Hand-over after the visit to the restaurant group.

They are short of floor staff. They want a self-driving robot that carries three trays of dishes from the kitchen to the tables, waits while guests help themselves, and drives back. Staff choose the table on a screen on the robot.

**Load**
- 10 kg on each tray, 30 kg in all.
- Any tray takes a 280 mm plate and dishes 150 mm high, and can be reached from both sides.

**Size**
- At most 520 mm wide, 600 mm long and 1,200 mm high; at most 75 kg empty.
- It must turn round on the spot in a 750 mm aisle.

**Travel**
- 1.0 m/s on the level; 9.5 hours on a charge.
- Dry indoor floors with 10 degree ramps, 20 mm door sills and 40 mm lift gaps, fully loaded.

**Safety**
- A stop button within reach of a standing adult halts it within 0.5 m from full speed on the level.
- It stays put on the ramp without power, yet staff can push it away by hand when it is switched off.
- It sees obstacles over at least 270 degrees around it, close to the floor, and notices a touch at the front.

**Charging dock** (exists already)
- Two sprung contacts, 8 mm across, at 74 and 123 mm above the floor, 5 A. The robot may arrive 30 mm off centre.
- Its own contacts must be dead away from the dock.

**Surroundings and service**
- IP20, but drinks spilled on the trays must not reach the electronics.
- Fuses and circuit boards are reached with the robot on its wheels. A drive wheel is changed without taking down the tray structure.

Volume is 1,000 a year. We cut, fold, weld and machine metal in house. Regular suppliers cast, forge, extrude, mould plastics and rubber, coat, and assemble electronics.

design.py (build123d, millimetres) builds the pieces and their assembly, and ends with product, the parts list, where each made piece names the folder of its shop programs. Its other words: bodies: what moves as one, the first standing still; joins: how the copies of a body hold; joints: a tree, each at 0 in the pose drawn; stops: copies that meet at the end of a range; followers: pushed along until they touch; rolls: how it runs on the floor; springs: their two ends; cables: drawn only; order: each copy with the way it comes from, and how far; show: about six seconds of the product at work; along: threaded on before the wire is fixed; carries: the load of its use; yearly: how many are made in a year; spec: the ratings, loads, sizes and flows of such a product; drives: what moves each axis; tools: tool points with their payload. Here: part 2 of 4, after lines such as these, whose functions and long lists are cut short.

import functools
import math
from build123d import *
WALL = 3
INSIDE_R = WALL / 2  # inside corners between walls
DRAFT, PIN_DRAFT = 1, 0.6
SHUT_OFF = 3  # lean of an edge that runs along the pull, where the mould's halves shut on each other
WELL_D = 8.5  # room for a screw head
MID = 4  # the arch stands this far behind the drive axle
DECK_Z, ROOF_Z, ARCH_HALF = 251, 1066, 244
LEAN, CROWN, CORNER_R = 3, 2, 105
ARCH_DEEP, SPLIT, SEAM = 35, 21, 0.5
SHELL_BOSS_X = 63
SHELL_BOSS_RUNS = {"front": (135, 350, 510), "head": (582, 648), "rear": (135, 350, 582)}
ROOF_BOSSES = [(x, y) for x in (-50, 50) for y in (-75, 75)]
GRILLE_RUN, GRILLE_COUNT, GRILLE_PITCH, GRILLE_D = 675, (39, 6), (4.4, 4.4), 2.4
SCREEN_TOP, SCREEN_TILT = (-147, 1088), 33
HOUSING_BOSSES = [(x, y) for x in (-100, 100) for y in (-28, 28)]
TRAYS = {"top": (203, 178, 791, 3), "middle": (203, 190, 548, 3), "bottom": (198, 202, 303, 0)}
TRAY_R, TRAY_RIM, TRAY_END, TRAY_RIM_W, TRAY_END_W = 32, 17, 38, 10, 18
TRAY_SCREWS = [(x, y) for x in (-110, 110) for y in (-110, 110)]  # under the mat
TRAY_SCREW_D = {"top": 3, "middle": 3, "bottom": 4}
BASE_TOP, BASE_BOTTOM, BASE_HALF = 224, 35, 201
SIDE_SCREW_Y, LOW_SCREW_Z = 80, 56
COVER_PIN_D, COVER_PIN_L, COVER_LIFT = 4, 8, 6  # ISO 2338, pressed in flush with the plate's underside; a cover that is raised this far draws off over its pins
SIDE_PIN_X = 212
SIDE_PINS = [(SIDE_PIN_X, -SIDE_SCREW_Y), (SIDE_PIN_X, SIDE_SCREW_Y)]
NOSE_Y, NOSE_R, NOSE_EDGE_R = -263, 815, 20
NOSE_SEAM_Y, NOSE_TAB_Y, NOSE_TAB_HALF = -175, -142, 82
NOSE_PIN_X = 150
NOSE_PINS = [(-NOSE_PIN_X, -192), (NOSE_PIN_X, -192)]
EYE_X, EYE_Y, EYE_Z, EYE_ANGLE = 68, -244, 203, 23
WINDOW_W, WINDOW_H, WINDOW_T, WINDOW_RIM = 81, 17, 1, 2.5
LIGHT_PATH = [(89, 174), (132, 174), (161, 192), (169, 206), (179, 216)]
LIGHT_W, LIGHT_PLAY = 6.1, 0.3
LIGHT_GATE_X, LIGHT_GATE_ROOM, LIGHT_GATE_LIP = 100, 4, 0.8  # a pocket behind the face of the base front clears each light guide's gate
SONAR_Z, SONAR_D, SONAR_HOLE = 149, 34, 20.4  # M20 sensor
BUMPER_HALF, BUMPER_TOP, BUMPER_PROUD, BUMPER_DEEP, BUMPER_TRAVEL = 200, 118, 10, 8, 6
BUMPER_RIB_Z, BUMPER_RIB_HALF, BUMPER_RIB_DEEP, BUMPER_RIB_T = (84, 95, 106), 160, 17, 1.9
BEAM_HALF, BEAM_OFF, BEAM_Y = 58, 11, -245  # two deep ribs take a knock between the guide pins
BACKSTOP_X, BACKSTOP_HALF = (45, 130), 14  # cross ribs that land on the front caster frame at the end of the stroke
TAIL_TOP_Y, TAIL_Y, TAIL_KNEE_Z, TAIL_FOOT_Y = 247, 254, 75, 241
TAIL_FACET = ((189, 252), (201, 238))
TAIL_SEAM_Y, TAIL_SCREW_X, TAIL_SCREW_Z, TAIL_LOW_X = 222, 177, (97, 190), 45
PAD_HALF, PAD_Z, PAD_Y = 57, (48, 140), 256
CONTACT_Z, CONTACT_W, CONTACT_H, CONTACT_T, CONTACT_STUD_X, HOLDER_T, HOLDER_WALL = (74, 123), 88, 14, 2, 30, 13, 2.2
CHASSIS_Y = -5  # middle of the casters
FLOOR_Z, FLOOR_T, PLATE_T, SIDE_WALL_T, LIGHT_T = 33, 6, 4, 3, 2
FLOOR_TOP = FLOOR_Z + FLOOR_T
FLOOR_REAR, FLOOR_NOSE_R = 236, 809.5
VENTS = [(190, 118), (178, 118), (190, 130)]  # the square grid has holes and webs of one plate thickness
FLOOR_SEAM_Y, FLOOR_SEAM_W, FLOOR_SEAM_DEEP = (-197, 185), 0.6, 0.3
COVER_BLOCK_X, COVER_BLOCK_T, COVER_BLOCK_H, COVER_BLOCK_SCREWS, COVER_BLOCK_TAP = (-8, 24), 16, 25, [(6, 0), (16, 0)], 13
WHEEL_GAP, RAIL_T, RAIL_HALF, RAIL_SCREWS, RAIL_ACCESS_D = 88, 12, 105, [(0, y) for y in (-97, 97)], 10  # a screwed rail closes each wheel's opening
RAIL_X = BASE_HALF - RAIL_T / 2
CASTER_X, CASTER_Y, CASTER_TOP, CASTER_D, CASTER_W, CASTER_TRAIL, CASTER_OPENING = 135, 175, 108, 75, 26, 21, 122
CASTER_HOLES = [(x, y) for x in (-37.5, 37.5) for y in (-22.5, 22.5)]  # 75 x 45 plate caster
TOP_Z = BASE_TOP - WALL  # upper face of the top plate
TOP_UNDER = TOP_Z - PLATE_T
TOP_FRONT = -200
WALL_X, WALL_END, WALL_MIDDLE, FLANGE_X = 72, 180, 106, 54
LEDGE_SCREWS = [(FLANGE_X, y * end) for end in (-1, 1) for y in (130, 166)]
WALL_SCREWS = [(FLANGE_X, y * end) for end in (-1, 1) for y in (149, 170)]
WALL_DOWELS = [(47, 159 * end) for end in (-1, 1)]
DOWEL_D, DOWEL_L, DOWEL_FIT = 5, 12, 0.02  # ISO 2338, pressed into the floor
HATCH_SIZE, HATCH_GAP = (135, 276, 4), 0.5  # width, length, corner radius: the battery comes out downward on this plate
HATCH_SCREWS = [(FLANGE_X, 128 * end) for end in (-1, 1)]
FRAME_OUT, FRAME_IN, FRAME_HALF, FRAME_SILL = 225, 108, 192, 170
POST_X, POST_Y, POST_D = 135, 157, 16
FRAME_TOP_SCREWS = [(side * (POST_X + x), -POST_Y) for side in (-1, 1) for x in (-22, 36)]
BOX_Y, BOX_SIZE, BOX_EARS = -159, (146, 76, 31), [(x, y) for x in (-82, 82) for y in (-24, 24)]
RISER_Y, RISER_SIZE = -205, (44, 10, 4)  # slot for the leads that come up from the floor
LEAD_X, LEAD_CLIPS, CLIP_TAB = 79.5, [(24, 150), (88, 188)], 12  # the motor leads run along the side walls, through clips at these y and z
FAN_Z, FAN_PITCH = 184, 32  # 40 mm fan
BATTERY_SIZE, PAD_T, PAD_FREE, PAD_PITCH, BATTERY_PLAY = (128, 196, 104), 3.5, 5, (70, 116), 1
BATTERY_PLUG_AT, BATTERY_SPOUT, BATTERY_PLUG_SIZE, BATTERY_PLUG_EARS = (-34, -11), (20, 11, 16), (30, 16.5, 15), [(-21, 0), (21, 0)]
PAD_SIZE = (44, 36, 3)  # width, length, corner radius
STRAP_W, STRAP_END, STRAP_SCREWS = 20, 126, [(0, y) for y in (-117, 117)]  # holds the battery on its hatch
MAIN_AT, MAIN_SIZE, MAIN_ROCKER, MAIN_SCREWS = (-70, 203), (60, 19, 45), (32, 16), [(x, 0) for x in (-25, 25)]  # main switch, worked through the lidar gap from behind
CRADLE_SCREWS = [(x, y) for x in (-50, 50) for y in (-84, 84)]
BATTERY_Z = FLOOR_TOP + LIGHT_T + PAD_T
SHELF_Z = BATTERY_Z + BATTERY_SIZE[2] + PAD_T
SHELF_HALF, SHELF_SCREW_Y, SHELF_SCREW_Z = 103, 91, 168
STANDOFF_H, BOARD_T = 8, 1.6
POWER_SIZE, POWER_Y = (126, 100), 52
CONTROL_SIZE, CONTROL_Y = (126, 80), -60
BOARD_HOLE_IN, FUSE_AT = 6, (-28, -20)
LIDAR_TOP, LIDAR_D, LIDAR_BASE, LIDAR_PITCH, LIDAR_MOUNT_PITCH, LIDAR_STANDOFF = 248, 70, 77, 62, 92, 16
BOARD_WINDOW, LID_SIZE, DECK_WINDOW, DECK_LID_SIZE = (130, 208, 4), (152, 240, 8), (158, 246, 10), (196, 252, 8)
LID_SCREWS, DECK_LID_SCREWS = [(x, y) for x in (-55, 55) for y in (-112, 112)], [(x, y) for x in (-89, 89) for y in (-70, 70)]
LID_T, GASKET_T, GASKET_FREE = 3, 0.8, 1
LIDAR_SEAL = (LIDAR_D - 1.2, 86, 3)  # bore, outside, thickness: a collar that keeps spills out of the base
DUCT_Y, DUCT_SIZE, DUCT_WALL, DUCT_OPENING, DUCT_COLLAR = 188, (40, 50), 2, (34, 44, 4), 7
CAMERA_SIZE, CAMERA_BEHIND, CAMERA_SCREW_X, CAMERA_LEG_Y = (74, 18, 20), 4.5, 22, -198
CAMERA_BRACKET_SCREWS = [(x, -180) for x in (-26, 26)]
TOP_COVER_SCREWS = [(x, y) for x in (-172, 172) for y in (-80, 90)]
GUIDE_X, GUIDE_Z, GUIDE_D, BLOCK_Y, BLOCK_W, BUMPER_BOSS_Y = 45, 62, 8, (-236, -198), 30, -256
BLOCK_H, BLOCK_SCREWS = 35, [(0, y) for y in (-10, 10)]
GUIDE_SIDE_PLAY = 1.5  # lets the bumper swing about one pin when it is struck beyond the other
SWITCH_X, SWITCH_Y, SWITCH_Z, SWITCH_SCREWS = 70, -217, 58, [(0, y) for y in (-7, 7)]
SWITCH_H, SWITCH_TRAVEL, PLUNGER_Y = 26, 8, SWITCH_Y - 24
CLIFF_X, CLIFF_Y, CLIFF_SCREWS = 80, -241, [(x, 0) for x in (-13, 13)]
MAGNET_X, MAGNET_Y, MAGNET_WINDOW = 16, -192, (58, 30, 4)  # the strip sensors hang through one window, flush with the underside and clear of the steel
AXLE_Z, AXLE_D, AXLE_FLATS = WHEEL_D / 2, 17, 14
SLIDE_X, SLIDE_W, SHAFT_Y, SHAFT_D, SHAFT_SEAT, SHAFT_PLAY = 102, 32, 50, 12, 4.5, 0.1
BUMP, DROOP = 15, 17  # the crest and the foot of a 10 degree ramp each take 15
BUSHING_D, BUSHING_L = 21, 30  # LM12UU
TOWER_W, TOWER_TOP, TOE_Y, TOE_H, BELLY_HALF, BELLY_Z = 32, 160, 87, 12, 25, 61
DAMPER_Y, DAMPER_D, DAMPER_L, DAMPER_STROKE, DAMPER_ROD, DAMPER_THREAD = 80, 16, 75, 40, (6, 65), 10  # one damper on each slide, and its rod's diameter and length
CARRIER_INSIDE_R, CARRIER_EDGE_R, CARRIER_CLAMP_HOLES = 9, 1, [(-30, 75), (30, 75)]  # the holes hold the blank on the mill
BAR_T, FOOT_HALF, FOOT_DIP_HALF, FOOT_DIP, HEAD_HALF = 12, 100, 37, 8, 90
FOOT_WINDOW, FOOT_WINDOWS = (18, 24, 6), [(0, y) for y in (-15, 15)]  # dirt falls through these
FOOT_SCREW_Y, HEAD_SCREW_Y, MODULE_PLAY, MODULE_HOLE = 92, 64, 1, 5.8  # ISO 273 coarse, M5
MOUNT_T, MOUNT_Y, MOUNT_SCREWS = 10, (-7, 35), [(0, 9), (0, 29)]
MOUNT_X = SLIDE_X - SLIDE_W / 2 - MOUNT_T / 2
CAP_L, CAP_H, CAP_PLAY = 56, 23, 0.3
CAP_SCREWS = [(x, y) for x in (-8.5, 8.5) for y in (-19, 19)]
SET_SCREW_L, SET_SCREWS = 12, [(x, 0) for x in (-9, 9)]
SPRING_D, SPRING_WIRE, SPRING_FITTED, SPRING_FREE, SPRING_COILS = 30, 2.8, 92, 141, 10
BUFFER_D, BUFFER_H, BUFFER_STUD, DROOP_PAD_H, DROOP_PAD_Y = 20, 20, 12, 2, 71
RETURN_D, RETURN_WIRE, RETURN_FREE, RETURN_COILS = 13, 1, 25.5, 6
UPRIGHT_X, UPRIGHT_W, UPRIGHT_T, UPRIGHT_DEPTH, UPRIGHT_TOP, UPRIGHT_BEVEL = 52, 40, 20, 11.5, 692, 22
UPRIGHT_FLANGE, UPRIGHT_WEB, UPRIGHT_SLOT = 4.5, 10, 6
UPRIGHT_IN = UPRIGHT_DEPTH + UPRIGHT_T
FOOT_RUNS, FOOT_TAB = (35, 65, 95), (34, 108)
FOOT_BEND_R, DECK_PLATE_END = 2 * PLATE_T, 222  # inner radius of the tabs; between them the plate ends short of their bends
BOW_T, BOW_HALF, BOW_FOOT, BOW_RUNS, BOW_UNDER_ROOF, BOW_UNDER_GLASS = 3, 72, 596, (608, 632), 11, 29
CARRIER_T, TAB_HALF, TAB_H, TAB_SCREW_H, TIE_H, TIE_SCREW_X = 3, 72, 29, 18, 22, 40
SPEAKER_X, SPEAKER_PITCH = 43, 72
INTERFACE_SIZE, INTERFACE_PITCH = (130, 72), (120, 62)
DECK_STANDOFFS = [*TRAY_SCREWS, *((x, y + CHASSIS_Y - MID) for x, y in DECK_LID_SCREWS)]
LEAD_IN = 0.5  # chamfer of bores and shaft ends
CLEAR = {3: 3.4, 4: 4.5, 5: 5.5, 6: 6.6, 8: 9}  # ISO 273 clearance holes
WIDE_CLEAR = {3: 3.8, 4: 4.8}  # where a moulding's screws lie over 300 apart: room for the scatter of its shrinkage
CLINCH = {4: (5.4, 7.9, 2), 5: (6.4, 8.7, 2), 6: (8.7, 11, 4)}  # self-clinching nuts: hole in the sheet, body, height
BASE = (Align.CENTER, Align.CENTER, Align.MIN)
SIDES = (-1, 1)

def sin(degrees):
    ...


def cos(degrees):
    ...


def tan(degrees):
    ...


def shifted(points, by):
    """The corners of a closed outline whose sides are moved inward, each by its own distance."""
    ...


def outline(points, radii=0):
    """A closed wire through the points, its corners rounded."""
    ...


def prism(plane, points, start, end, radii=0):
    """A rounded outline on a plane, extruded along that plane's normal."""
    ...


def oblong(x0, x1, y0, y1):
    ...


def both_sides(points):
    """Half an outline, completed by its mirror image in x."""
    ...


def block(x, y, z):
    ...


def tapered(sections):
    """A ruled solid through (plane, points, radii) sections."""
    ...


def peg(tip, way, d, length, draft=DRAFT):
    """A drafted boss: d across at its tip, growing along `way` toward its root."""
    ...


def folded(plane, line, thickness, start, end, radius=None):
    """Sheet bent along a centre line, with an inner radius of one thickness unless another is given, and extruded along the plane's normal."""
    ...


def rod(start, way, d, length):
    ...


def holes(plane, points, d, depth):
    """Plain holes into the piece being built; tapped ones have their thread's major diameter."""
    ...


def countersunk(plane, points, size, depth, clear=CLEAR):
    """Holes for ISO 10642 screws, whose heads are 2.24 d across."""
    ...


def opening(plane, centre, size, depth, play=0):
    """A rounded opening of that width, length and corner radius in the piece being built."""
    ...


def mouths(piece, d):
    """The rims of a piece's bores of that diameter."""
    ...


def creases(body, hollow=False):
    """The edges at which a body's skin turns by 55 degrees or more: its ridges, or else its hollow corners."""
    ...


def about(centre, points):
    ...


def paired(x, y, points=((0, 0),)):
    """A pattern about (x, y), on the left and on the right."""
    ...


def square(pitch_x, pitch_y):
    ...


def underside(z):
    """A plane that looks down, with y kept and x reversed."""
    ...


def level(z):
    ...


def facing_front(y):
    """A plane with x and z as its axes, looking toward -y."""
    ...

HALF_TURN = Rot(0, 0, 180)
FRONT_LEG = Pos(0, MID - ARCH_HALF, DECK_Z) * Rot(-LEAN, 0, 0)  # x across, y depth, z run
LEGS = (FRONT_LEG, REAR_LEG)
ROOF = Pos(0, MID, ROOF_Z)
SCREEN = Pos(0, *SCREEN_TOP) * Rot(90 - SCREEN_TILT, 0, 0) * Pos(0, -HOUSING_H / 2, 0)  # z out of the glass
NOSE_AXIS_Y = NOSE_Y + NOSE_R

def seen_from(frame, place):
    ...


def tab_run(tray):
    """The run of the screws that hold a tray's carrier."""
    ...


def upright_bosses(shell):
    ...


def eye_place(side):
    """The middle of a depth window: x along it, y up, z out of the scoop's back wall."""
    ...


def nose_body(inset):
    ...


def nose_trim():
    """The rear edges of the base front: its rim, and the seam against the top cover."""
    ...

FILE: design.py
def nose_opening():
    legs = [(250, 0), (250, FLOOR_TOP + 1), (TAIL_SCREW_X - 7, FLOOR_TOP + 1), (TAIL_SCREW_X - 7, BUMPER_TOP - 2)]  # behind the bumper
    return prism(Plane.XZ, both_sides(legs), 200, 280)


def light_strip(width, side=1):
    """The S of a light strip, as a prism along y."""
    with BuildPart() as strip:
        with BuildSketch(facing_front(-200)):
            with BuildLine():
                start, knee, bend, turn, end = [(side * x, z) for x, z in LIGHT_PATH]
                straight = Line(start, knee)
                rise = TangentArc(knee, bend, tangent=straight % 1)
                swing = Line(bend, Vector(bend) + (rise % 1) * (Vector(turn) - Vector(bend)).length * 0.7)
                TangentArc(swing @ 1, end, tangent=swing % 1)
                offset(amount=width / 2)
            make_face()
        extrude(amount=80)
    return strip.part


def light_gate_pockets():
    return [peg((side * LIGHT_GATE_X, NOSE_Y, LIGHT_PATH[0][1] - LIGHT_W / 2), (0, 1, 0), LIGHT_GATE_ROOM, 12, 4) & nose_skin(LIGHT_GATE_LIP) for side in SIDES]


def base_front_moulding():
    with BuildPart() as cover:
        add(nose_body(0))
        add(nose_body(WALL), mode=Mode.SUBTRACT)
        add(nose_trim(), mode=Mode.SUBTRACT)
        add(nose_opening(), mode=Mode.SUBTRACT)
        add([light_strip(LIGHT_W + LIGHT_PLAY, side) for side in SIDES], mode=Mode.SUBTRACT)
        add(light_gate_pockets(), mode=Mode.SUBTRACT)
        with BuildSketch(facing_front(-215)), Locations(*[(side * EYE_X, EYE_Z) for side in SIDES]):
            SlotOverall((WINDOW_W - 7) * cos(EYE_ANGLE), WINDOW_H - 4)
        extrude(amount=60, mode=Mode.SUBTRACT)
        holes(facing_front(NOSE_Y), [(0, SONAR_Z)], SONAR_HOLE, 10)
        holes(facing_front(CHASSIS_Y - FRAME_OUT), [(side * TAIL_SCREW_X, TAIL_SCREW_Z[0]) for side in SIDES], WIDE_CLEAR[4], WALL + 1)
    return cover.part


def make_base_front():
    with BuildPart() as cover:
        add(base_front_moulding())
        holes(level(BASE_TOP), NOSE_PINS, WIDE_CLEAR[COVER_PIN_D], WALL + 1)
    return cover.part


def nose_skin(inset):
    """The base front's plain face, without its scoops."""
    with BuildPart() as skin:
        with Locations((0, NOSE_AXIS_Y, 100)):
            Cylinder(NOSE_R - inset, BASE_TOP - 100 - inset - 0.5, align=BASE, rotation=(0, 0, 90))
        fillet(skin.edges().sort_by(Axis.Z)[-1], NOSE_EDGE_R - inset)
    return skin.part


def light_piece(side, width, outer, inner):
    with BuildPart() as piece:
        add(light_strip(width, side))
        add(nose_skin(outer), mode=Mode.INTERSECT)
        add(nose_skin(inner), mode=Mode.SUBTRACT)
    return piece.part


def make_right_light_guide():
    return light_piece(1, LIGHT_W, -0.3, 2.2)


def make_left_light_guide():
    with BuildPart() as guide:
        add(mirror(make_right_light_guide(), about=Plane.YZ, mode=Mode.PRIVATE))
    return guide.part


def make_depth_window():
    with BuildPart() as window:
        with BuildSketch():
            SlotOverall(WINDOW_W - 0.4, WINDOW_H - 0.4)
        extrude(amount=WINDOW_T)
    return window.part


def make_window_rim():
    with BuildPart() as rim:
        with BuildSketch():
            SlotOverall(WINDOW_W + 2 * WINDOW_RIM, WINDOW_H + 2 * WINDOW_RIM)
            SlotOverall(WINDOW_W, WINDOW_H, mode=Mode.SUBTRACT)
        extrude(amount=WINDOW_T)
    return rim.part


def bumper_drum(behind):
    return rod((0, NOSE_AXIS_Y, 0), (0, 0, 1), 2 * (NOSE_R + BUMPER_PROUD - behind), 200).rotate(Axis((0, NOSE_AXIS_Y, 0), (0, 0, 1)), 45)


def bumper_body(inset):
    rows = [(facing_front(y), inset + (-240 - y) * tan(2)) for y in (-230, -280)]
    with BuildPart() as body:
        add(tapered([(plane, oblong(lean - BUMPER_HALF, BUMPER_HALF - lean, BASE_BOTTOM - 1 + lean, BUMPER_TOP + 1 - lean), [27 - lean, 27 - lean, 17 - lean, 17 - lean]) for plane, lean in rows]))
        add(bumper_drum(inset), mode=Mode.INTERSECT)
        fillet(body.faces().sort_by(SortBy.AREA)[-1].edges(), 4 - inset)
    return body.part


def bumper_rib(left, right, low, high, end):
    """A rib inside the bumper along this level or upright line, drafted toward its edge at the depth `end`."""
    root = NOSE_Y - BUMPER_PROUD
    rows = [(y, BUMPER_RIB_T / 2 - (y - root) * tan(PIN_DRAFT)) for y in (root, end)]
    return tapered([(facing_front(y), oblong(left - half, right + half, low - half, high + half), 0) for y, half in rows]) & bumper_drum(WALL / 2)


def make_bumper():
    inside = NOSE_Y - BUMPER_PROUD + WALL
    with BuildPart() as bumper:
        add(bumper_body(0))
        add(bumper_body(WALL), mode=Mode.SUBTRACT)
        add(bumper_drum(BUMPER_DEEP), mode=Mode.SUBTRACT)
        add([bumper_rib(-BUMPER_RIB_HALF, BUMPER_RIB_HALF, z, z, BLOCK_Y[0]) - bumper_drum(BUMPER_RIB_DEEP) for z in BUMPER_RIB_Z])
        add([bumper_rib(-BEAM_HALF, BEAM_HALF, z, z, BEAM_Y) for z in (GUIDE_Z - BEAM_OFF, GUIDE_Z + BEAM_OFF)])
        add(bumper_rib(-GUIDE_X, GUIDE_X, GUIDE_Z, GUIDE_Z, BUMPER_BOSS_Y - 2))
        add([bumper_rib(x, x, GUIDE_Z - BEAM_OFF - 4, BUMPER_RIB_Z[-1] + 4, BUMPER_BOSS_Y - 1) for x in (-GUIDE_X, 0, GUIDE_X)])
        for x, z in [point for x in BACKSTOP_X for point in paired(x, BUMPER_RIB_Z[1])]:
            add([bumper_rib(x - wide, x + wide, z - high, z + high, CHASSIS_Y - FRAME_OUT - BUMPER_TRAVEL) for wide, high in ((BACKSTOP_HALF, 0), (0, BACKSTOP_HALF))])
        for side in SIDES:  # bosses for the guide pins' inserts, and the tongues that press the switches
            add(peg((side * GUIDE_X, BUMPER_BOSS_Y, GUIDE_Z), (0, -1, 0), RETURN_D, BUMPER_BOSS_Y - inside))
            add(peg((side * GUIDE_X, BUMPER_BOSS_Y, GUIDE_Z), (0, -1, 0), 5, 13, -PIN_DRAFT), mode=Mode.SUBTRACT)
            add(bumper_rib(side * SWITCH_X - 4, side * SWITCH_X + 4, SWITCH_Z, SWITCH_Z, PLUNGER_Y))
    return bumper.part


def tail_wells():
    """x, z and the y of the seat of each screw in the base rear."""
    return [(side * x, z, seat) for side in SIDES for x, z, seat in
            ((TAIL_SCREW_X, TAIL_SCREW_Z[0], CHASSIS_Y + FRAME_OUT), (TAIL_SCREW_X, TAIL_SCREW_Z[1], FLOOR_REAR), (TAIL_LOW_X, LOW_SCREW_Z, FLOOR_REAR))]


def tail_body(inset):
    side = [(200, 20), (TAIL_FOOT_Y - 8, 20), (TAIL_Y, TAIL_KNEE_Z - 14), (TAIL_TOP_Y, BASE_TOP - 0.2), (200, BASE_TOP + 0.4)]
    (x0, y0), (x1, y1) = TAIL_FACET
    plan = both_sides([(x0 - (x1 - x0), y0 - (y1 - y0)), (x1 - 0.5, y1), (x1 + 0.3, 190)])
    with BuildPart() as body:
        add(prism(Plane.YZ, shifted(side, [0, inset, inset, inset, 0]), -250, 250, [0, 0, 60 - inset, max(4 - inset, 2), 0]))
        add(prism(Plane.XY, shifted(plan, inset), 0, 300), mode=Mode.INTERSECT)
        if inset == WALL:  # where the corner facets meet the rear wall
            fillet([edge for edge in body.edges() if x0 - WALL < abs(edge.center().X) < x0 + WALL], INSIDE_R)
        rows = [(facing_front(y), inset + (y - PAD_Y) * tan(5)) for y in (232, PAD_Y - inset)]
        add(tapered([(plane, oblong(lean - PAD_HALF, PAD_HALF - lean, PAD_Z[0] + lean, PAD_Z[1] - lean), 8 - lean) for plane, lean in rows]))
        if inset == WALL:
            fillet(body.faces().sort_by(Axis.Y)[-1].edges(), INSIDE_R)
    return body.part


def tail_trim():
    rim = TAIL_FACET[1][1] - 1
    flank = [(rim, 0), *((y, TOP_Z - 1 + (rim - y) * tan(SHUT_OFF)) for y in (rim, 150)), (150, 0)]
    return [prism(Plane.YZ, flank, -250, 250), block((-250, 250), (150, TAIL_SEAM_Y), (0, 300))]


def make_base_rear():
    with BuildPart() as cover:
        add(tail_body(0))
        fillet(creases(cover.part, hollow=True), INSIDE_R)
        add(tail_body(WALL), mode=Mode.SUBTRACT)
        add(tail_trim(), mode=Mode.SUBTRACT)
        add(block((-250, 250), (200, 300), (0, BASE_BOTTOM + 3)), mode=Mode.SUBTRACT)
        for x, z, seat in tail_wells():
            add(peg((x, seat, z), (0, 1, 0), WELL_D + 4.5, 40) & tail_body(WALL / 2))
            add(peg((x, seat + WALL, z), (0, 1, 0), WELL_D, 40), mode=Mode.SUBTRACT)
            holes(facing_front(seat), [(x, z)], WIDE_CLEAR[4], WALL + 1)
        holes(facing_front(PAD_Y), [(side * CONTACT_STUD_X, z) for side in SIDES for z in CONTACT_Z], CLEAR[4], WALL + 1)
    return cover.part


def holder_body(inset):
    half_w, half_h = CONTACT_W / 2 + 3.5 - inset, CONTACT_H / 2 + 3.5 - inset
    rows = [(level(z), (HOLDER_T - z) * tan(2)) for z in (-inset, HOLDER_T - 1.5 * inset)]
    return tapered([(plane, oblong(-half_w - grow, half_w + grow, -half_h - grow, half_h + grow), 4 - inset + grow) for plane, grow in rows])


def make_contact_holder():
    studs = [(side * CONTACT_STUD_X, 0) for side in SIDES]
    with BuildPart() as holder:
        add(holder_body(0))
        add(holder_body(HOLDER_WALL), mode=Mode.SUBTRACT)
        fillet(creases(holder.part, hollow=True), HOLDER_WALL / 2)
        with BuildSketch(level(HOLDER_T)):
            RectangleRounded(CONTACT_W + 0.6, CONTACT_H + 0.6, 2)
        extrude(amount=-1, mode=Mode.SUBTRACT)
        add([peg((x, y, 0), (0, 0, 1), 8.5, HOLDER_T - 2) for x, y in studs])
        add([peg((x, y, HOLDER_T), (0, 0, -1), CLEAR[4], HOLDER_T, PIN_DRAFT) for x, y in studs], mode=Mode.SUBTRACT)
    return holder.part


def make_contact_bar():
    with BuildPart() as bar:
        with BuildSketch():
            RectangleRounded(CONTACT_W, CONTACT_H, 2)
        extrude(amount=CONTACT_T)
        holes(level(0), [(side * CONTACT_STUD_X, 0) for side in SIDES], 4, CONTACT_T)
    return bar.part


def post_places():
    return [(side * POST_X, CHASSIS_Y + end * POST_Y) for end in SIDES for side in SIDES]


def make_top_cover():
    edge = [(NOSE_TAB_HALF + 0.6, NOSE_TAB_Y + 0.6), (NOSE_TAB_HALF + 4.6, NOSE_SEAM_Y + 0.6), (BASE_HALF - 0.3, NOSE_SEAM_Y + 0.6), (BASE_HALF - 0.3, TAIL_SEAM_Y - 0.6)]
    with BuildPart() as cover:
        add(prism(Plane.XY, both_sides(edge), 0, WALL))
        holes(level(WALL), post_places(), POST_D + 1, WALL)
        opening(level(0), (0, CHASSIS_Y), LID_SIZE, WALL, SEAM)
        opening(level(0), MAIN_AT, (*MAIN_ROCKER, 1), WALL, 1)
        with BuildSketch(), Locations((0, DUCT_Y)):
            RectangleRounded(DUCT_SIZE[0] + 0.6, DUCT_SIZE[1] + 0.6, 2)
        extrude(amount=WALL, mode=Mode.SUBTRACT)
        countersunk(level(WALL), TOP_COVER_SCREWS, 4, WALL + 1)
    return cover.part


def make_lidar_lid():
    """Shuts the top plate over both boards, and lifts out with the lidar."""
    with BuildPart() as lid:
        with BuildSketch(), Locations((0, CHASSIS_Y)):
            RectangleRounded(*LID_SIZE)
        extrude(amount=LID_T)
        holes(level(LID_T), [(0, 0)], LIDAR_D + 2, LID_T)
        countersunk(level(LID_T), about((0, CHASSIS_Y), LID_SCREWS), 4, LID_T)
        countersunk(level(LID_T), square(LIDAR_MOUNT_PITCH, LIDAR_MOUNT_PITCH), 3, LID_T)
    return lid.part


def make_lid_gasket():
    with BuildPart() as gasket:
        with BuildSketch():
            RectangleRounded(*LID_SIZE)
            RectangleRounded(*BOARD_WINDOW, mode=Mode.SUBTRACT)
        extrude(amount=GASKET_FREE)
        holes(level(0), LID_SCREWS, CLEAR[5], GASKET_FREE)
    return gasket.part


def make_lidar_seal():
    bore, outside, thickness = LIDAR_SEAL
    return tube(outside, bore, thickness)


# ---------------------------------------------------------------- chassis
def wall_screws(points):
    """A side wall's pattern as it lies in the robot, for both walls."""
    return [(side * x, CHASSIS_Y + y) for side in SIDES for x, y in points]


def pattern_of(places, points):
    """x and y in the robot of a piece's holes, for all its copies."""
    return [tuple((place * Pos(*point)).position)[:2] for place in places for point in points]


FLIP = Rot(180, 0, 0)
FOOT_MOUNTS = [Pos(side * MOUNT_X, end * FOOT_SCREW_Y, FLOOR_TOP) * Rot(0, 0, 90 - 90 * end) for side in SIDES for end in SIDES]
HEAD_MOUNTS = [Pos(side * MOUNT_X, end * HEAD_SCREW_Y, TOP_UNDER - SIDE_WALL_T) * Rot(0, 0, 90 - 90 * end) * FLIP for side in SIDES for end in SIDES]
FOOT_PLACES, HEAD_PLACES = pattern_of(FOOT_MOUNTS, MOUNT_SCREWS), pattern_of(HEAD_MOUNTS, MOUNT_SCREWS)
DOWEL_PLACES, RAIL_PLACES = wall_screws(WALL_DOWELS), paired(RAIL_X, 0, RAIL_SCREWS)
BLOCK_PLACES = paired(GUIDE_X, sum(BLOCK_Y) / 2, BLOCK_SCREWS)
SENSOR_PLACES = paired(SWITCH_X, SWITCH_Y, SWITCH_SCREWS) + paired(CLIFF_X, CLIFF_Y, CLIFF_SCREWS)
FRAME_TOP_PLACES = [(x, CHASSIS_Y + end * y) for end in SIDES for x, y in FRAME_TOP_SCREWS]
COVER_BLOCKS = [Pos(side * TAIL_LOW_X, FLOOR_REAR - COVER_BLOCK_T / 2, FLOOR_TOP) * Rot(0, 0, 90 - 90 * side) for side in SIDES]
COVER_BLOCK_PLACES = pattern_of(COVER_BLOCKS, COVER_BLOCK_SCREWS)
COVER_PIN_PLACES = NOSE_PINS + about((0, MID), both_sides(SIDE_PINS))


def floor_plate():
    with BuildPart() as floor:
        with BuildSketch(level(FLOOR_Z)):
            Polygon(*both_sides([(150, -262), (BASE_HALF - 0.5, -211), (BASE_HALF - 0.5, 203), (168, FLOOR_REAR - 0.5)]), align=None)
            with Locations((0, NOSE_AXIS_Y)):
                Circle(FLOOR_NOSE_R, mode=Mode.INTERSECT)
            with Locations(*paired(CASTER_X, CHASSIS_Y - CASTER_Y), *paired(CASTER_X, CHASSIS_Y + CASTER_Y)):
                Circle(CASTER_OPENING / 2, mode=Mode.SUBTRACT)
            for side in SIDES:  # one bay for each wheel and its slide, open to the side
                bay = [(77, -62), (127, -62), (127, -WHEEL_GAP), (BASE_HALF, -WHEEL_GAP), (BASE_HALF, WHEEL_GAP), (127, WHEEL_GAP), (121, 82), (77, 82)]
                add(Face(outline([(side * x, y) for x, y in bay], [4, 0, 4, 0, 0, 3, 3, 4])), mode=Mode.SUBTRACT)
            with Locations(*paired(153, -106), *paired(153, 98)):  # air slots
                SlotOverall(54, FLOOR_T, mode=Mode.SUBTRACT)
            with Locations(*[point for end in SIDES for x, y in VENTS for point in paired(x, CHASSIS_Y + end * y)]):
                RectangleRounded(FLOOR_T, FLOOR_T, 1, mode=Mode.SUBTRACT)
            with Locations(*paired(GUIDE_X, BLOCK_Y[1] + 1)):  # the guide pins' clips go in through these
                RectangleRounded(20, 8, 2, mode=Mode.SUBTRACT)
            with Locations(*paired(CLIFF_X, CLIFF_Y)):
                RectangleRounded(11, 8, 2, mode=Mode.SUBTRACT)
            with Locations((0, MAGNET_Y)):
                RectangleRounded(*MAGNET_WINDOW, mode=Mode.SUBTRACT)
            with Locations((0, CHASSIS_Y)):
                RectangleRounded(HATCH_SIZE[0] + 2 * HATCH_GAP, HATCH_SIZE[1] + 2 * HATCH_GAP, HATCH_SIZE[2] + HATCH_GAP, mode=Mode.SUBTRACT)
        extrude(amount=FLOOR_T)
        holes(level(FLOOR_TOP), DOWEL_PLACES, DOWEL_D - DOWEL_FIT, FLOOR_T)
        countersunk(underside(FLOOR_Z), wall_screws(WALL_SCREWS) + FOOT_PLACES, 5, FLOOR_T)
        countersunk(underside(FLOOR_Z), BLOCK_PLACES + COVER_BLOCK_PLACES, 4, FLOOR_T)
        countersunk(underside(FLOOR_Z), SENSOR_PLACES, 3, FLOOR_T)
        holes(level(FLOOR_TOP), RAIL_PLACES, 5, FLOOR_T)
    return floor.part


def make_floor():
    with BuildPart() as floor:
        add(floor_plate())
        with BuildSketch(level(FLOOR_Z)), Locations(*[(0, y) for y in FLOOR_SEAM_Y]):
            Rectangle(2 * CASTER_X, FLOOR_SEAM_W)
        extrude(amount=FLOOR_SEAM_DEEP, mode=Mode.SUBTRACT)
    return floor.part


def make_wheel_rail():
    """Closes the floor's rim outside a drive wheel, and takes the lower screws of the side cover."""
    with BuildPart() as rail:
        Box(RAIL_T, 2 * RAIL_HALF, COVER_BLOCK_H, align=BASE)
        holes(Plane.YZ, about((MID, 0), paired(SIDE_SCREW_Y, LOW_SCREW_Z - FLOOR_TOP)), 4, RAIL_T)
        holes(level(0), RAIL_SCREWS, CLEAR[5], COVER_BLOCK_H)
    return rail.part


def make_module_block():
    """Stops a drive module's foot or head, and takes its screw."""
    with BuildPart() as piece:
        add(block((-MOUNT_T / 2, MOUNT_T / 2), MOUNT_Y, (0, BAR_T)))
        holes(Plane.YZ, [(0, BAR_T / 2)], 5, MOUNT_T)
        holes(level(0), MOUNT_SCREWS, 5, BAR_T)
    return piece.part


def make_battery_hatch():
    """Lies flush in the floor, and is screwed to the feet of the side walls."""
    with BuildPart() as hatch:
        with BuildSketch(level(FLOOR_Z)):
            RectangleRounded(*HATCH_SIZE)
        extrude(amount=FLOOR_T)
        holes(level(FLOOR_TOP), CRADLE_SCREWS, 3, FLOOR_T)
        holes(level(FLOOR_TOP), STRAP_SCREWS, 4, FLOOR_T)
        countersunk(underside(FLOOR_Z), both_sides(HATCH_SCREWS), 5, FLOOR_T)
    return hatch.part

def make_cover_block():
    """Takes one lower screw of the base rear."""
    with BuildPart() as piece:
        add(block(COVER_BLOCK_X, (-COVER_BLOCK_T / 2, COVER_BLOCK_T / 2), (0, COVER_BLOCK_H)))
        holes(Plane.XZ, [(0, LOW_SCREW_Z - FLOOR_TOP)], 4, COVER_BLOCK_T)
        holes(level(0), COVER_BLOCK_SCREWS, 4, COVER_BLOCK_TAP)
    return piece.part


def either_wall(points):
    """Holes at y and one more size in the robot, as a wall needs them to serve on both sides."""
    return [(end * (y - CHASSIS_Y), other) for y, other in points for end in SIDES]


def make_side_wall():
    t, bend = SIDE_WALL_T, 2 * SIDE_WALL_T
    web, tip = WALL_X - t / 2, FLANGE_X - 14
    with BuildPart() as wall:
        with BuildSketch(Plane.YZ.offset(WALL_X - t)):
            add(Face(outline(both_sides([(WALL_END, FLOOR_TOP + bend), (WALL_END, CASTER_TOP - bend), (WALL_MIDDLE, CASTER_TOP - bend), (WALL_MIDDLE, TOP_UNDER - bend)]), [0, 0, 3, 0, 0, 3, 0, 0])))
            with Locations((0, FAN_Z)):
                Circle(17.5, mode=Mode.SUBTRACT)
        extrude(amount=t)
        for end in SIDES:  # a foot on the floor and a ledge for the caster frame
            line = [(tip, FLOOR_TOP + t / 2), (web, FLOOR_TOP + t / 2), (web, CASTER_TOP - t / 2), (tip, CASTER_TOP - t / 2)]
            add(folded(Plane.XZ, line, t, *sorted((end * (FRAME_IN + 10), end * WALL_END))))
        add(folded(Plane.XZ, [(web, TOP_UNDER - bend - 2), (web, TOP_UNDER - t / 2), (SLIDE_X + 18, TOP_UNDER - t / 2)], t, -100, 100))
        for z, points in ((FLOOR_TOP, WALL_SCREWS + HATCH_SCREWS), (CASTER_TOP, LEDGE_SCREWS)):
            holes(level(z), points, CLINCH[5][0], t)
        holes(level(FLOOR_TOP), WALL_DOWELS, DOWEL_D + 0.2, t)
        holes(level(TOP_UNDER), [(x, y) for y, x in either_wall([(y, x) for x, y in HEAD_PLACES if x > 0])], CLEAR[5], t)
        holes(Plane.YZ.offset(WALL_X), [(end * SHELF_SCREW_Y, SHELF_SCREW_Z) for end in SIDES], CLEAR[4], t)
        holes(Plane.YZ.offset(WALL_X), about((0, FAN_Z), square(FAN_PITCH, FAN_PITCH)) + either_wall(about((0, CLIP_TAB), LEAD_CLIPS)), 3, t)
    return wall.part


def make_caster_frame():
    half, web_z = PLATE_T / 2, CASTER_TOP + PLATE_T
    line = [(half - FRAME_OUT, TAIL_SCREW_Z[0] - 12), (half - FRAME_OUT, web_z - half), (-FRAME_IN - half, web_z - half), (-FRAME_IN - half, TOP_UNDER - half), (-POST_Y - 18, TOP_UNDER - half)]
    with BuildPart() as frame:
        add(folded(Plane.YZ, line, PLATE_T, -FRAME_HALF, FRAME_HALF))
        add(prism(Plane.XZ, oblong(-100, 100, FRAME_SILL, 250), 100, 200, 8), mode=Mode.SUBTRACT)  # the harness crosses this sill
        with BuildSketch(level(CASTER_TOP)), Locations((0, RISER_Y)):
            RectangleRounded(*RISER_SIZE)
        extrude(amount=PLATE_T, mode=Mode.SUBTRACT)
        holes(level(web_z), paired(CASTER_X, -CASTER_Y, CASTER_HOLES), CLINCH[6][0], PLATE_T)
        holes(level(web_z), about((0, BOX_Y), BOX_EARS), 4, PLATE_T)
        countersunk(level(web_z), [(side * x, y) for side in SIDES for x, y in LEDGE_SCREWS if y < 0], 5, PLATE_T)
        holes(level(TOP_UNDER), FRAME_TOP_SCREWS, CLINCH[5][0], PLATE_T)
        holes(level(TOP_UNDER), paired(POST_X, -POST_Y), POST_D, PLATE_T)
        holes(facing_front(-FRAME_OUT), paired(TAIL_SCREW_X, TAIL_SCREW_Z[0]), 4, PLATE_T)
    return frame.part


def make_top_plate():
    rear, middle, edge, wing = FLOOR_REAR - 2 * PLATE_T, TOP_Z - PLATE_T / 2, BASE_HALF - 5, SIDE_PIN_X + 7
    half = [(NOSE_PIN_X, TOP_FRONT), (edge, TOP_FRONT + 12), (edge, MID - 125), (wing, MID - 100), (wing, MID + 100), (edge, MID + 125), (edge, rear)]
    with BuildPart() as plate:
        with BuildSketch(level(TOP_UNDER)):
            add(Face(outline(both_sides(half), [10, 4, 10, 10, 10, 10, 0, 0, 10, 10, 10, 10, 4, 10])))
            with Locations((0, DUCT_Y)):
                RectangleRounded(*DUCT_OPENING, mode=Mode.SUBTRACT)
        extrude(amount=PLATE_T)
        opening(level(TOP_Z), (0, CHASSIS_Y), BOARD_WINDOW, PLATE_T)
        opening(level(TOP_Z), MAIN_AT, (*MAIN_ROCKER, 1), PLATE_T, SEAM)
        for side in SIDES:
            line = [(rear - 2, middle), (FLOOR_REAR - PLATE_T / 2, middle), (FLOOR_REAR - PLATE_T / 2, TAIL_SCREW_Z[1] - 9)]
            add(folded(Plane.YZ, line, PLATE_T, side * TAIL_SCREW_X - 13, side * TAIL_SCREW_X + 13))
        holes(facing_front(FLOOR_REAR), paired(TAIL_SCREW_X, TAIL_SCREW_Z[1]), 4, PLATE_T)
        holes(level(TOP_Z), post_places(), CLEAR[8], PLATE_T)
        holes(level(TOP_Z), TOP_COVER_SCREWS, 4, PLATE_T)
        holes(level(TOP_Z), COVER_PIN_PLACES, COVER_PIN_D - DOWEL_FIT, PLATE_T)
        countersunk(level(TOP_Z), FRAME_TOP_PLACES + HEAD_PLACES, 5, PLATE_T)
        countersunk(level(TOP_Z), CAMERA_BRACKET_SCREWS, 4, PLATE_T)
        countersunk(level(TOP_Z), about(MAIN_AT, MAIN_SCREWS), 3, PLATE_T)
        holes(level(TOP_Z), about((0, CHASSIS_Y), LID_SCREWS), 4, PLATE_T)
        holes(level(TOP_Z), RAIL_PLACES, RAIL_ACCESS_D, PLATE_T)
    return plate.part


def make_battery_cradle():
    half_x, half_y = (size / 2 + BATTERY_PLAY + LIGHT_T / 2 for size in BATTERY_SIZE[:2])
    low, high = FLOOR_TOP + LIGHT_T / 2, FLOOR_TOP + 55
    with BuildPart() as cradle:
        add(folded(Plane.YZ, [(-half_y, high), (-half_y, low), (half_y, low), (half_y, high)], LIGHT_T, 8 - half_x, half_x - 8))
        add(folded(Plane.XZ, [(-half_x, high), (-half_x, low), (half_x, low), (half_x, high)], LIGHT_T, 8 - half_y, half_y - 8))
        countersunk(level(FLOOR_TOP + LIGHT_T), CRADLE_SCREWS, 3, LIGHT_T)
    return cradle.part


def make_battery_strap():
    """Holds the pack on the hatch, so that both come out as one."""
    leg, low, top = BATTERY_SIZE[1] / 2 + 2 * BATTERY_PLAY + 1.5 * LIGHT_T, FLOOR_TOP + LIGHT_T / 2, BATTERY_Z + BATTERY_SIZE[2] + LIGHT_T / 2
    with BuildPart() as strap:
        add(folded(Plane.YZ, both_sides([(STRAP_END, low), (leg, low), (leg, top)])[::-1], LIGHT_T, -STRAP_W / 2, STRAP_W / 2))
        holes(level(FLOOR_TOP), STRAP_SCREWS, CLEAR[4], LIGHT_T)
    return strap.part


def make_battery_pad():
    with BuildPart() as pad:
        with BuildSketch():
            RectangleRounded(*PAD_SIZE)
        extrude(amount=PAD_FREE)
    return pad.part


def board_holes(size):
    return square(size[0] - 2 * BOARD_HOLE_IN, size[1] - 2 * BOARD_HOLE_IN)


BOARD_POSTS = about((0, POWER_Y), board_holes(POWER_SIZE)) + about((0, CONTROL_Y), board_holes(CONTROL_SIZE))
STANDOFF_D = 4.2


def make_board_shelf():
    side, low = WALL_X - SIDE_WALL_T - LIGHT_T / 2, SHELF_Z + LIGHT_T / 2
    with BuildPart() as shelf:
        with BuildSketch(level(SHELF_Z)):
            Rectangle(2 * (side - 1.5 * LIGHT_T), 2 * SHELF_HALF)
            with Locations(BATTERY_PLUG_AT):
                RectangleRounded(BATTERY_SPOUT[0] + 5, BATTERY_SPOUT[1] + 4, 2, mode=Mode.SUBTRACT)
        extrude(amount=LIGHT_T)
        for end in SIDES:
            line = [(-side, SHELF_SCREW_Z + 8), (-side, low), (side, low), (side, SHELF_SCREW_Z + 8)]
            add(folded(Plane.XZ, line, LIGHT_T, *sorted((end * (2 * SHELF_SCREW_Y - SHELF_HALF), end * SHELF_HALF))))
        holes(Plane.YZ, [(end * SHELF_SCREW_Y, SHELF_SCREW_Z) for end in SIDES], CLINCH[4][0], WALL_X)
        holes(level(SHELF_Z), BOARD_POSTS, STANDOFF_D, LIGHT_T)
        holes(level(SHELF_Z), about(BATTERY_PLUG_AT, BATTERY_PLUG_EARS), 3, LIGHT_T)
    return shelf.part


def bare_board(size):
    with BuildPart() as board:
        with BuildSketch():
            Rectangle(*size)
        extrude(amount=BOARD_T)
        holes(level(0), board_holes(size), 3.2, BOARD_T)
    return board.part


def make_power_board():
    with BuildPart() as board:
        add(bare_board(POWER_SIZE))
        holes(level(0), [FUSE_AT], 2.4, BOARD_T)  # peg of the fuse holder
    return board.part


def make_motion_controller():
    return bare_board(CONTROL_SIZE)


def make_lidar_mount():
    with BuildPart() as mount:
        with BuildSketch():
            RectangleRounded(LIDAR_MOUNT_PITCH + 14, LIDAR_MOUNT_PITCH + 14, 7)
            Circle(21, mode=Mode.SUBTRACT)
        extrude(amount=-CARRIER_T)
        holes(level(0), square(LIDAR_MOUNT_PITCH, LIDAR_MOUNT_PITCH), STANDOFF_D, CARRIER_T)
        holes(level(0), square(LIDAR_PITCH, LIDAR_PITCH), CLEAR[3], CARRIER_T)
    return mount.part


CAMERA_SHELF_Z = EYE_Z - CAMERA_SIZE[1] / 2
CAMERA_SCREWS = [tuple((eye_place(side) * Pos(x, 0, -CAMERA_BEHIND - CAMERA_SIZE[2] / 2)).position)[:2] for side in SIDES for x in (-CAMERA_SCREW_X, CAMERA_SCREW_X)]


def make_camera_bracket():
    top, low, leg, half = TOP_UNDER - LIGHT_T / 2, CAMERA_SHELF_Z - LIGHT_T / 2, 38, 96
    with BuildPart() as bracket:
        add(prism(Plane.XY, both_sides([(34, -251), (half, -224), (half, CAMERA_LEG_Y - 9)]), CAMERA_SHELF_Z - LIGHT_T, CAMERA_SHELF_Z, 4))
        add(folded(Plane.YZ, [(CAMERA_LEG_Y + 28, top), (CAMERA_LEG_Y, top), (CAMERA_LEG_Y, low), (CAMERA_LEG_Y - 12, low)], LIGHT_T, -leg, leg))
        holes(level(TOP_UNDER), CAMERA_BRACKET_SCREWS, CLINCH[4][0], LIGHT_T)
        holes(level(CAMERA_SHELF_Z), CAMERA_SCREWS, CLEAR[3], LIGHT_T)
    return bracket.part


POST_H = DECK_Z - TOP_Z


def make_post():
    with BuildPart() as post:
        Cylinder(POST_D / 2, POST_H, align=BASE)
        Hole(4)  # M8 right through
        chamfer(mouths(post, POST_D), LEAD_IN)
    return post.part


def make_cable_duct():
    with BuildPart() as duct:
        with BuildSketch():
            RectangleRounded(*DUCT_SIZE, DUCT_WALL)
            Rectangle(DUCT_SIZE[0] - 2 * DUCT_WALL, DUCT_SIZE[1] - 2 * DUCT_WALL, mode=Mode.SUBTRACT)
        extrude(amount=POST_H)
    return duct.part


# ---------------------------------------------------------------- suspension
SEAT_W, SEAT_DEEP = AXLE_D + 0.2, AXLE_FLATS / 2
FOOT_TOP, HEAD_TOP = FLOOR_TOP + BAR_T, TOP_UNDER - SIDE_WALL_T - MODULE_PLAY
FOOT_SCREW_Z, HEAD_SCREW_Z = FLOOR_TOP + BAR_T / 2, TOP_UNDER - SIDE_WALL_T - BAR_T / 2
HEAD_UNDER, TOWER_Z, CAP_TOP = HEAD_TOP - BAR_T, FOOT_TOP + DROOP_PAD_H + DROOP, AXLE_Z + CAP_H
SHAFTS = [(0, end * SHAFT_Y) for end in SIDES]
SHAFT_L, SHAFT_TAP = HEAD_UNDER - FOOT_TOP + 2 * SHAFT_SEAT, 16
SPRING_TOP, BUMP_Z = CAP_TOP + SPRING_FITTED, CAP_TOP + BUFFER_H + BUMP


def carrier_profile(out=0):
    """The wheel carrier's outline in y and z, moved outward: a bridge between two towers, each with a toe that lands on a droop pad; the rear one takes the damper."""
    inner, outer = SHAFT_Y - TOWER_W / 2, SHAFT_Y + TOWER_W / 2
    points = [(BELLY_HALF, BELLY_Z), (BELLY_HALF + TOWER_Z - BELLY_Z, TOWER_Z), (TOE_Y, TOWER_Z), (TOE_Y, TOWER_Z + TOE_H), (outer, TOWER_Z + TOE_H), (outer, TOWER_TOP),
              (inner, TOWER_TOP), (inner, AXLE_Z)]
    radii = [CARRIER_INSIDE_R - out if k in (1, 4, 7) else CARRIER_EDGE_R + out for k in range(len(points))]
    return outline(shifted(both_sides(points), -out), radii + radii[::-1])


def make_wheel_carrier():
    with BuildPart() as carrier:
        with BuildSketch(Plane.YZ):
            add(Face(carrier_profile()))
        extrude(amount=SLIDE_W / 2, both=True)
        add(block((-SLIDE_W, SLIDE_W), (-SEAT_W / 2, SEAT_W / 2), (AXLE_Z - SEAT_DEEP, AXLE_Z)), mode=Mode.SUBTRACT)  # seat of the axle's flats
        holes(Plane.YZ, CARRIER_CLAMP_HOLES, CLEAR[6], SLIDE_W)
        holes(level(TOWER_TOP), SHAFTS, BUSHING_D, TOWER_TOP - TOWER_Z)  # H7
        chamfer(mouths(carrier, BUSHING_D), LEAD_IN)
        holes(level(AXLE_Z), CAP_SCREWS, 6, AXLE_Z - BELLY_Z)
        holes(level(TOWER_Z), [(0, DAMPER_Y)], 5, TOE_H)
    return carrier.part


def slide_bar(half):
    """A bar that holds the ends of both shafts, their seats upward."""
    with BuildPart() as bar:
        Box(SLIDE_W, 2 * half, BAR_T, align=BASE)
        holes(level(BAR_T), SHAFTS, SHAFT_D + SHAFT_PLAY, SHAFT_SEAT)
        chamfer(mouths(bar, SHAFT_D + SHAFT_PLAY).group_by(Axis.Z)[-1], LEAD_IN)
        countersunk(underside(0), SHAFTS, 6, BAR_T)
    return bar.part


def make_slide_foot():
    with BuildPart() as foot:
        add(slide_bar(FOOT_HALF))
        add(block((-SLIDE_W, SLIDE_W), (-FOOT_DIP_HALF, FOOT_DIP_HALF), (BAR_T - FOOT_DIP, BAR_T)), mode=Mode.SUBTRACT)  # the carrier's belly sinks into this
        with BuildSketch(), Locations(*FOOT_WINDOWS):
            RectangleRounded(*FOOT_WINDOW)
        extrude(amount=BAR_T, mode=Mode.SUBTRACT)
        holes(Plane.YZ, paired(FOOT_SCREW_Y, FOOT_SCREW_Z - FLOOR_TOP), MODULE_HOLE, SLIDE_W)
    return foot.part


def make_slide_head():
    with BuildPart() as head:
        add(slide_bar(HEAD_HALF))
        countersunk(underside(0), [(0, 0)], 6, BAR_T)
        countersunk(underside(0), [(0, -DAMPER_Y)], 5, BAR_T)
        holes(Plane.YZ, paired(HEAD_SCREW_Y, HEAD_TOP - HEAD_SCREW_Z), MODULE_HOLE, SLIDE_W)
    return head.part


def cap_profile():
    """y and z of the axle cap's extrusion, from the axle's centre; its lower corners clear the carrier's fillets."""
    half, slot = CAP_L / 2, AXLE_FLATS / 2 + CAP_PLAY
    return both_sides([(SEAT_W / 2, slot), (SEAT_W / 2, 0), (half - 3, 0), (half, 3), (half, CAP_H - 2), (half - 2, CAP_H)])


def make_axle_cap():
    with BuildPart() as cap:
        add(prism(Plane.YZ, cap_profile(), -SLIDE_W / 2, SLIDE_W / 2))
        holes(level(0), CAP_SCREWS, CLEAR[6], CAP_H)
        holes(level(0), SET_SCREWS, 6, CAP_H)
        holes(level(0), [(0, 0)], 6, CAP_H)  # for the bump buffer
    return cap.part


def turned(profile):
    """A solid of revolution about z through (radius, z) points."""
    with BuildPart() as piece:
        with BuildSketch(Plane.XZ):
            Polygon(*profile, align=None)
        revolve(axis=Axis.Z)
    return piece.part


SPRING_POST_BODY, SPRING_POST_L, SPRING_POST_TAP, PIN_TIP = HEAD_UNDER - SPRING_TOP, HEAD_UNDER - BUMP_Z, 18, 0.8
SPIGOT_D, SPIGOT_L, STOP_D = 23, 6, 15  # the spigot centres the spring; the thinner stop leaves its coils room to lean


def make_spring_post():
    r, spigot, stop, step = SPRING_D / 2, SPIGOT_D / 2, STOP_D / 2, SPRING_POST_BODY + SPIGOT_L
    return turned([(3, 0), (r - LEAD_IN, 0), (r, LEAD_IN), (r, SPRING_POST_BODY), (spigot, SPRING_POST_BODY), (spigot, step), (stop, step + spigot - stop),
                   (stop, SPRING_POST_L - PIN_TIP), (stop - PIN_TIP, SPRING_POST_L), (0, SPRING_POST_L), (0, SPRING_POST_TAP), (3, SPRING_POST_TAP)])


def tube(outer, inner, length):
    with BuildPart() as piece:
        Cylinder(outer / 2, length, align=BASE)
        Hole(inner / 2)
    return piece.part


def make_wheel_spring():
    return tube(SPRING_D, SPRING_D - 2 * SPRING_WIRE, SPRING_FITTED)


# ---------------------------------------------------------------- the bumper's guides
GUIDE_WASHER = (16, 8.4, 1.6)  # ISO 7089 M8: seats the spring, and spreads the collar's blow over the block
RETURN_FITTED = BLOCK_Y[0] - BUMPER_BOSS_Y - GUIDE_WASHER[2]
GUIDE_COLLAR_D, GUIDE_STUD, GUIDE_PLAY, GUIDE_GROOVE_D, GUIDE_GROOVE_W = 10, 7.5, 0.1, 6, 0.75  # groove for DIN 6799 size 6
GUIDE_COLLAR, GUIDE_GROOVE = RETURN_FITTED - BUMPER_TRAVEL, BLOCK_Y[1] - BUMPER_BOSS_Y
GUIDE_L, STUD_RELIEF_D, STUD_RELIEF_W = GUIDE_GROOVE + 3.5, 3, 1.6


def make_bumper_spring():
    return tube(RETURN_D, RETURN_D - 2 * RETURN_WIRE, RETURN_FITTED)


def make_guide_pin():
    r, collar, groove, relief = (GUIDE_D - GUIDE_PLAY) / 2, GUIDE_COLLAR_D / 2, GUIDE_GROOVE_D / 2, STUD_RELIEF_D / 2
    return turned([(0, -GUIDE_STUD), (2 - LEAD_IN, -GUIDE_STUD), (2, LEAD_IN - GUIDE_STUD), (2, -STUD_RELIEF_W), (relief, -STUD_RELIEF_W), (relief, 0), (collar, 0), (collar, GUIDE_COLLAR),
                   (r, GUIDE_COLLAR), (r, GUIDE_GROOVE), (groove, GUIDE_GROOVE), (groove, GUIDE_GROOVE + GUIDE_GROOVE_W), (r, GUIDE_GROOVE + GUIDE_GROOVE_W),
                   (r, GUIDE_L - PIN_TIP), (r - PIN_TIP, GUIDE_L), (0, GUIDE_L)])


BLOCK_L, BLOCK_TAP = BLOCK_Y[1] - BLOCK_Y[0], 15
TRACK_W, TRACK_FLOOR, TRACK_Z = GUIDE_D + 0.1, -GUIDE_D / 2 - GUIDE_SIDE_PLAY, GUIDE_Z - FLOOR_TOP  # the groove in which a guide pin slides


def make_guide_block():
    with BuildPart() as guide:
        Box(BLOCK_W, BLOCK_L, BLOCK_H, align=BASE)
        add(block((TRACK_FLOOR, BLOCK_W), (-BLOCK_L, BLOCK_L), (TRACK_Z - TRACK_W / 2, TRACK_Z + TRACK_W / 2)), mode=Mode.SUBTRACT)
        holes(level(0), BLOCK_SCREWS, 4, BLOCK_TAP)
    return guide.part


# ---------------------------------------------------------------- the arch's frame
def leg_y(depth, z):
    """How far from the arch's middle a leg's layer at that depth lies, at the height z."""
    return ARCH_HALF - depth / cos(LEAN) - (z - DECK_Z) * tan(LEAN)


def make_deck_plate():
    """Its four tabs carry the arch. A push of 150 N on the roof, which tips the loaded robot, takes them to 0.6 of yield at most."""
    middle, top, depth = DECK_Z + PLATE_T / 2, DECK_Z + FOOT_RUNS[-1] + 12, UPRIGHT_DEPTH - PLATE_T / 2
    half = [(FOOT_TAB[1], -DECK_PLATE_END), (FOOT_TAB[1], -217), (182, -217), (206, -193), (206, 193), (182, 217), (FOOT_TAB[1], 217), (FOOT_TAB[1], DECK_PLATE_END)]
    with BuildPart() as plate:
        with BuildSketch(level(DECK_Z)):
            Polygon(*both_sides(half), align=None)
            with Locations((0, DUCT_Y - MID)):
                RectangleRounded(*DUCT_OPENING, mode=Mode.SUBTRACT)
        extrude(amount=PLATE_T)
        opening(level(DECK_Z), (0, CHASSIS_Y - MID), DECK_WINDOW, PLATE_T)
        for end, leg in zip(SIDES, LEGS):
            line = [(end * 220, middle), (end * leg_y(depth, middle), middle), (end * leg_y(depth, top), top)]
            add([folded(Plane.YZ, line, PLATE_T, *sorted((side * FOOT_TAB[0], side * FOOT_TAB[1])), FOOT_BEND_R) for side in SIDES])
            holes(Plane(Pos(0, -MID, 0) * leg * facing_front(depth).location), [point for run in FOOT_RUNS for point in paired(UPRIGHT_X, run)], CLEAR[6], PLATE_T)
        holes(level(DECK_Z), about((0, -MID), post_places()), CLEAR[8], PLATE_T)
        holes(level(DECK_Z), DECK_STANDOFFS, 4, PLATE_T)
    return plate.part


def upright_profile():
    """20 x 40 with a 6 mm slot in each narrow side."""
    w, t, cell, lip = UPRIGHT_W / 2, UPRIGHT_T / 2, UPRIGHT_T / 2 - UPRIGHT_FLANGE, UPRIGHT_SLOT / 2
    quarter = [(UPRIGHT_WEB / 2, cell), (w - 3, cell), (w - 3, lip), (w, lip), (w, t - 1), (w - 1, t)]
    return both_sides([(x, -y) for x, y in quarter[::-1]] + quarter)


UPRIGHT_TAPS = (*FOOT_RUNS, tab_run("middle"), tab_run("top"), *BOW_RUNS)
UPRIGHT_SHELL_HOLES = [point for run in sorted({run for runs in SHELL_BOSS_RUNS.values() for run in runs}) for point in paired(SHELL_BOSS_X - UPRIGHT_X, run)]
UPRIGHT_TIE_HOLES = [point for tray in ("middle", "top") for point in paired(UPRIGHT_X - TIE_SCREW_X, tab_run(tray))]
ACCESS_D = 7.5
UPRIGHT_FOOT = (PLATE_T + UPRIGHT_IN * sin(LEAN)) / cos(LEAN) + UPRIGHT_T / 2 * tan(UPRIGHT_BEVEL)  # its inner edge stands on the deck plate; the bevel clears the tab's bend


def make_upright():
    with BuildPart() as upright:
        add(prism(Plane.XY, upright_profile(), 0, UPRIGHT_TOP))
        split(bisect_by=Plane(origin=(0, 0, UPRIGHT_FOOT), z_dir=(0, sin(UPRIGHT_BEVEL), cos(UPRIGHT_BEVEL))))
        holes(facing_front(0), [(0, run) for run in UPRIGHT_TAPS], 6, UPRIGHT_T)
        holes(facing_front(-UPRIGHT_T / 2), UPRIGHT_SHELL_HOLES, 4, UPRIGHT_T / 2)
        holes(facing_front(UPRIGHT_T / 2), UPRIGHT_SHELL_HOLES, ACCESS_D, UPRIGHT_T / 2)
        holes(facing_front(UPRIGHT_T / 2), UPRIGHT_TIE_HOLES, 5, UPRIGHT_T / 2)
    return upright.part


def bow_line():
    """The roof bow's centre line: up one leg, behind the screen, under the roof and down again."""
    foot = seen_from(ROOF, FRONT_LEG * Pos(0, 0, BOW_FOOT)).position
    eave = SCREEN_TOP[0] - MID - (SCREEN_TOP[1] - ROOF_Z) * tan(SCREEN_TILT)
    knee = (foot.Y - foot.Z * tan(LEAN) - eave) / (tan(SCREEN_TILT) - tan(LEAN))
    skin = both_sides([(foot.Y, foot.Z), (eave + knee * tan(SCREEN_TILT), knee), (eave, 0)])
    depths = [UPRIGHT_DEPTH - BOW_T / 2, BOW_UNDER_GLASS + BOW_T / 2, BOW_UNDER_ROOF + BOW_T / 2]
    return shifted(skin, depths + depths[1::-1] + [0])


SPEAKER_SCREWS = paired(SPEAKER_X, GRILLE_RUN, [(-SPEAKER_PITCH / 2, 0), (SPEAKER_PITCH / 2, 0)])


def make_roof_bow():
    flat = Plane(seen_from(ROOF, SCREEN)).offset(-BOW_UNDER_GLASS)
    front, rear = [Plane(seen_from(ROOF, leg) * facing_front(UPRIGHT_DEPTH - BOW_T).location) for leg in LEGS]
    roof, rail = level(-BOW_UNDER_ROOF), 27
    with BuildPart() as bow:
        add(folded(Plane.YZ, bow_line(), BOW_T, -BOW_HALF, BOW_HALF))
        add(prism(flat, oblong(-106.5, 106.5, -36, 36), -BOW_T, 0, 6))  # ears for the screen housing
        add(prism(front, oblong(-86, 86, GRILLE_RUN - 14, GRILLE_RUN + 14), -BOW_T, 0, 5))  # ears for the speakers
        for plane, start, end, radii in ((flat, 41, 90, [4, 4, 0, 0]), (roof, -140, 115, [0, 0, 4, 4]),  # cable ways, and no metal under the antennas
                                         (rear, 670, 725, [4, 4, 0, 0]), (Plane(HALF_TURN * flat.location), -70, 28, [0, 0, 4, 4])):
            add(prism(plane, oblong(-rail, rail, start, end), -15, 5, radii), mode=Mode.SUBTRACT)
        for leg in (front, rear):
            holes(leg, [point for run in BOW_RUNS for point in paired(UPRIGHT_X, run)], CLEAR[6], BOW_T)
        holes(front, upright_bosses("head")[2:], 4.2, BOW_T)
        holes(front, SPEAKER_SCREWS, 3, BOW_T)
        holes(flat, HOUSING_BOSSES, 4.2, BOW_T)
        holes(flat, square(*INTERFACE_PITCH), STANDOFF_D, BOW_T)
        holes(roof, ROOF_BOSSES, 4.2, BOW_T)
    return bow.part


def make_tie_plate():
    with BuildPart() as plate:
        with BuildSketch():
            RectangleRounded(2 * TAB_HALF, TIE_H, 3)
        extrude(amount=PLATE_T)
        holes(level(0), paired(UPRIGHT_X, 0), CLEAR[6], PLATE_T)
        countersunk(level(PLATE_T), paired(TIE_SCREW_X, 0), 5, PLATE_T)
    return plate.part


def carrier_piece(tray):
    half_x, half_y, z, _ = TRAYS[tray]
    depth, middle = UPRIGHT_IN + PLATE_T + CARRIER_T / 2, CARRIER_T / 2
    with BuildPart() as carrier:
        with BuildSketch():
            RectangleRounded(2 * (half_x - WALL) - 1.5, 2 * (half_y - WALL) - 3, TRAY_R - WALL)
        extrude(amount=CARRIER_T)
        add(folded(Plane.YZ, both_sides([(leg_y(depth, z + TAB_H), TAB_H), (leg_y(depth, z + middle), middle)]), CARRIER_T, -TAB_HALF, TAB_HALF))
        for leg in LEGS:
            holes(Plane(Pos(0, -MID, -z) * leg * facing_front(depth).location), paired(UPRIGHT_X, tab_run(tray)), CLEAR[6], CARRIER_T)
        holes(level(0), TRAY_SCREWS, TRAY_SCREW_D[tray], CARRIER_T)
    return carrier.part


def make_top_carrier():
    return carrier_piece("top")


def make_middle_carrier():
    return carrier_piece("middle")


# ---------------------------------------------------------------- bought units
BEARING_6003 = (17, 35, 10)
STATOR_D, STATOR_W, STATOR_SLOTS, MAGNET_T, MAGNET_POLES = 112, 26, 27, 3, 30
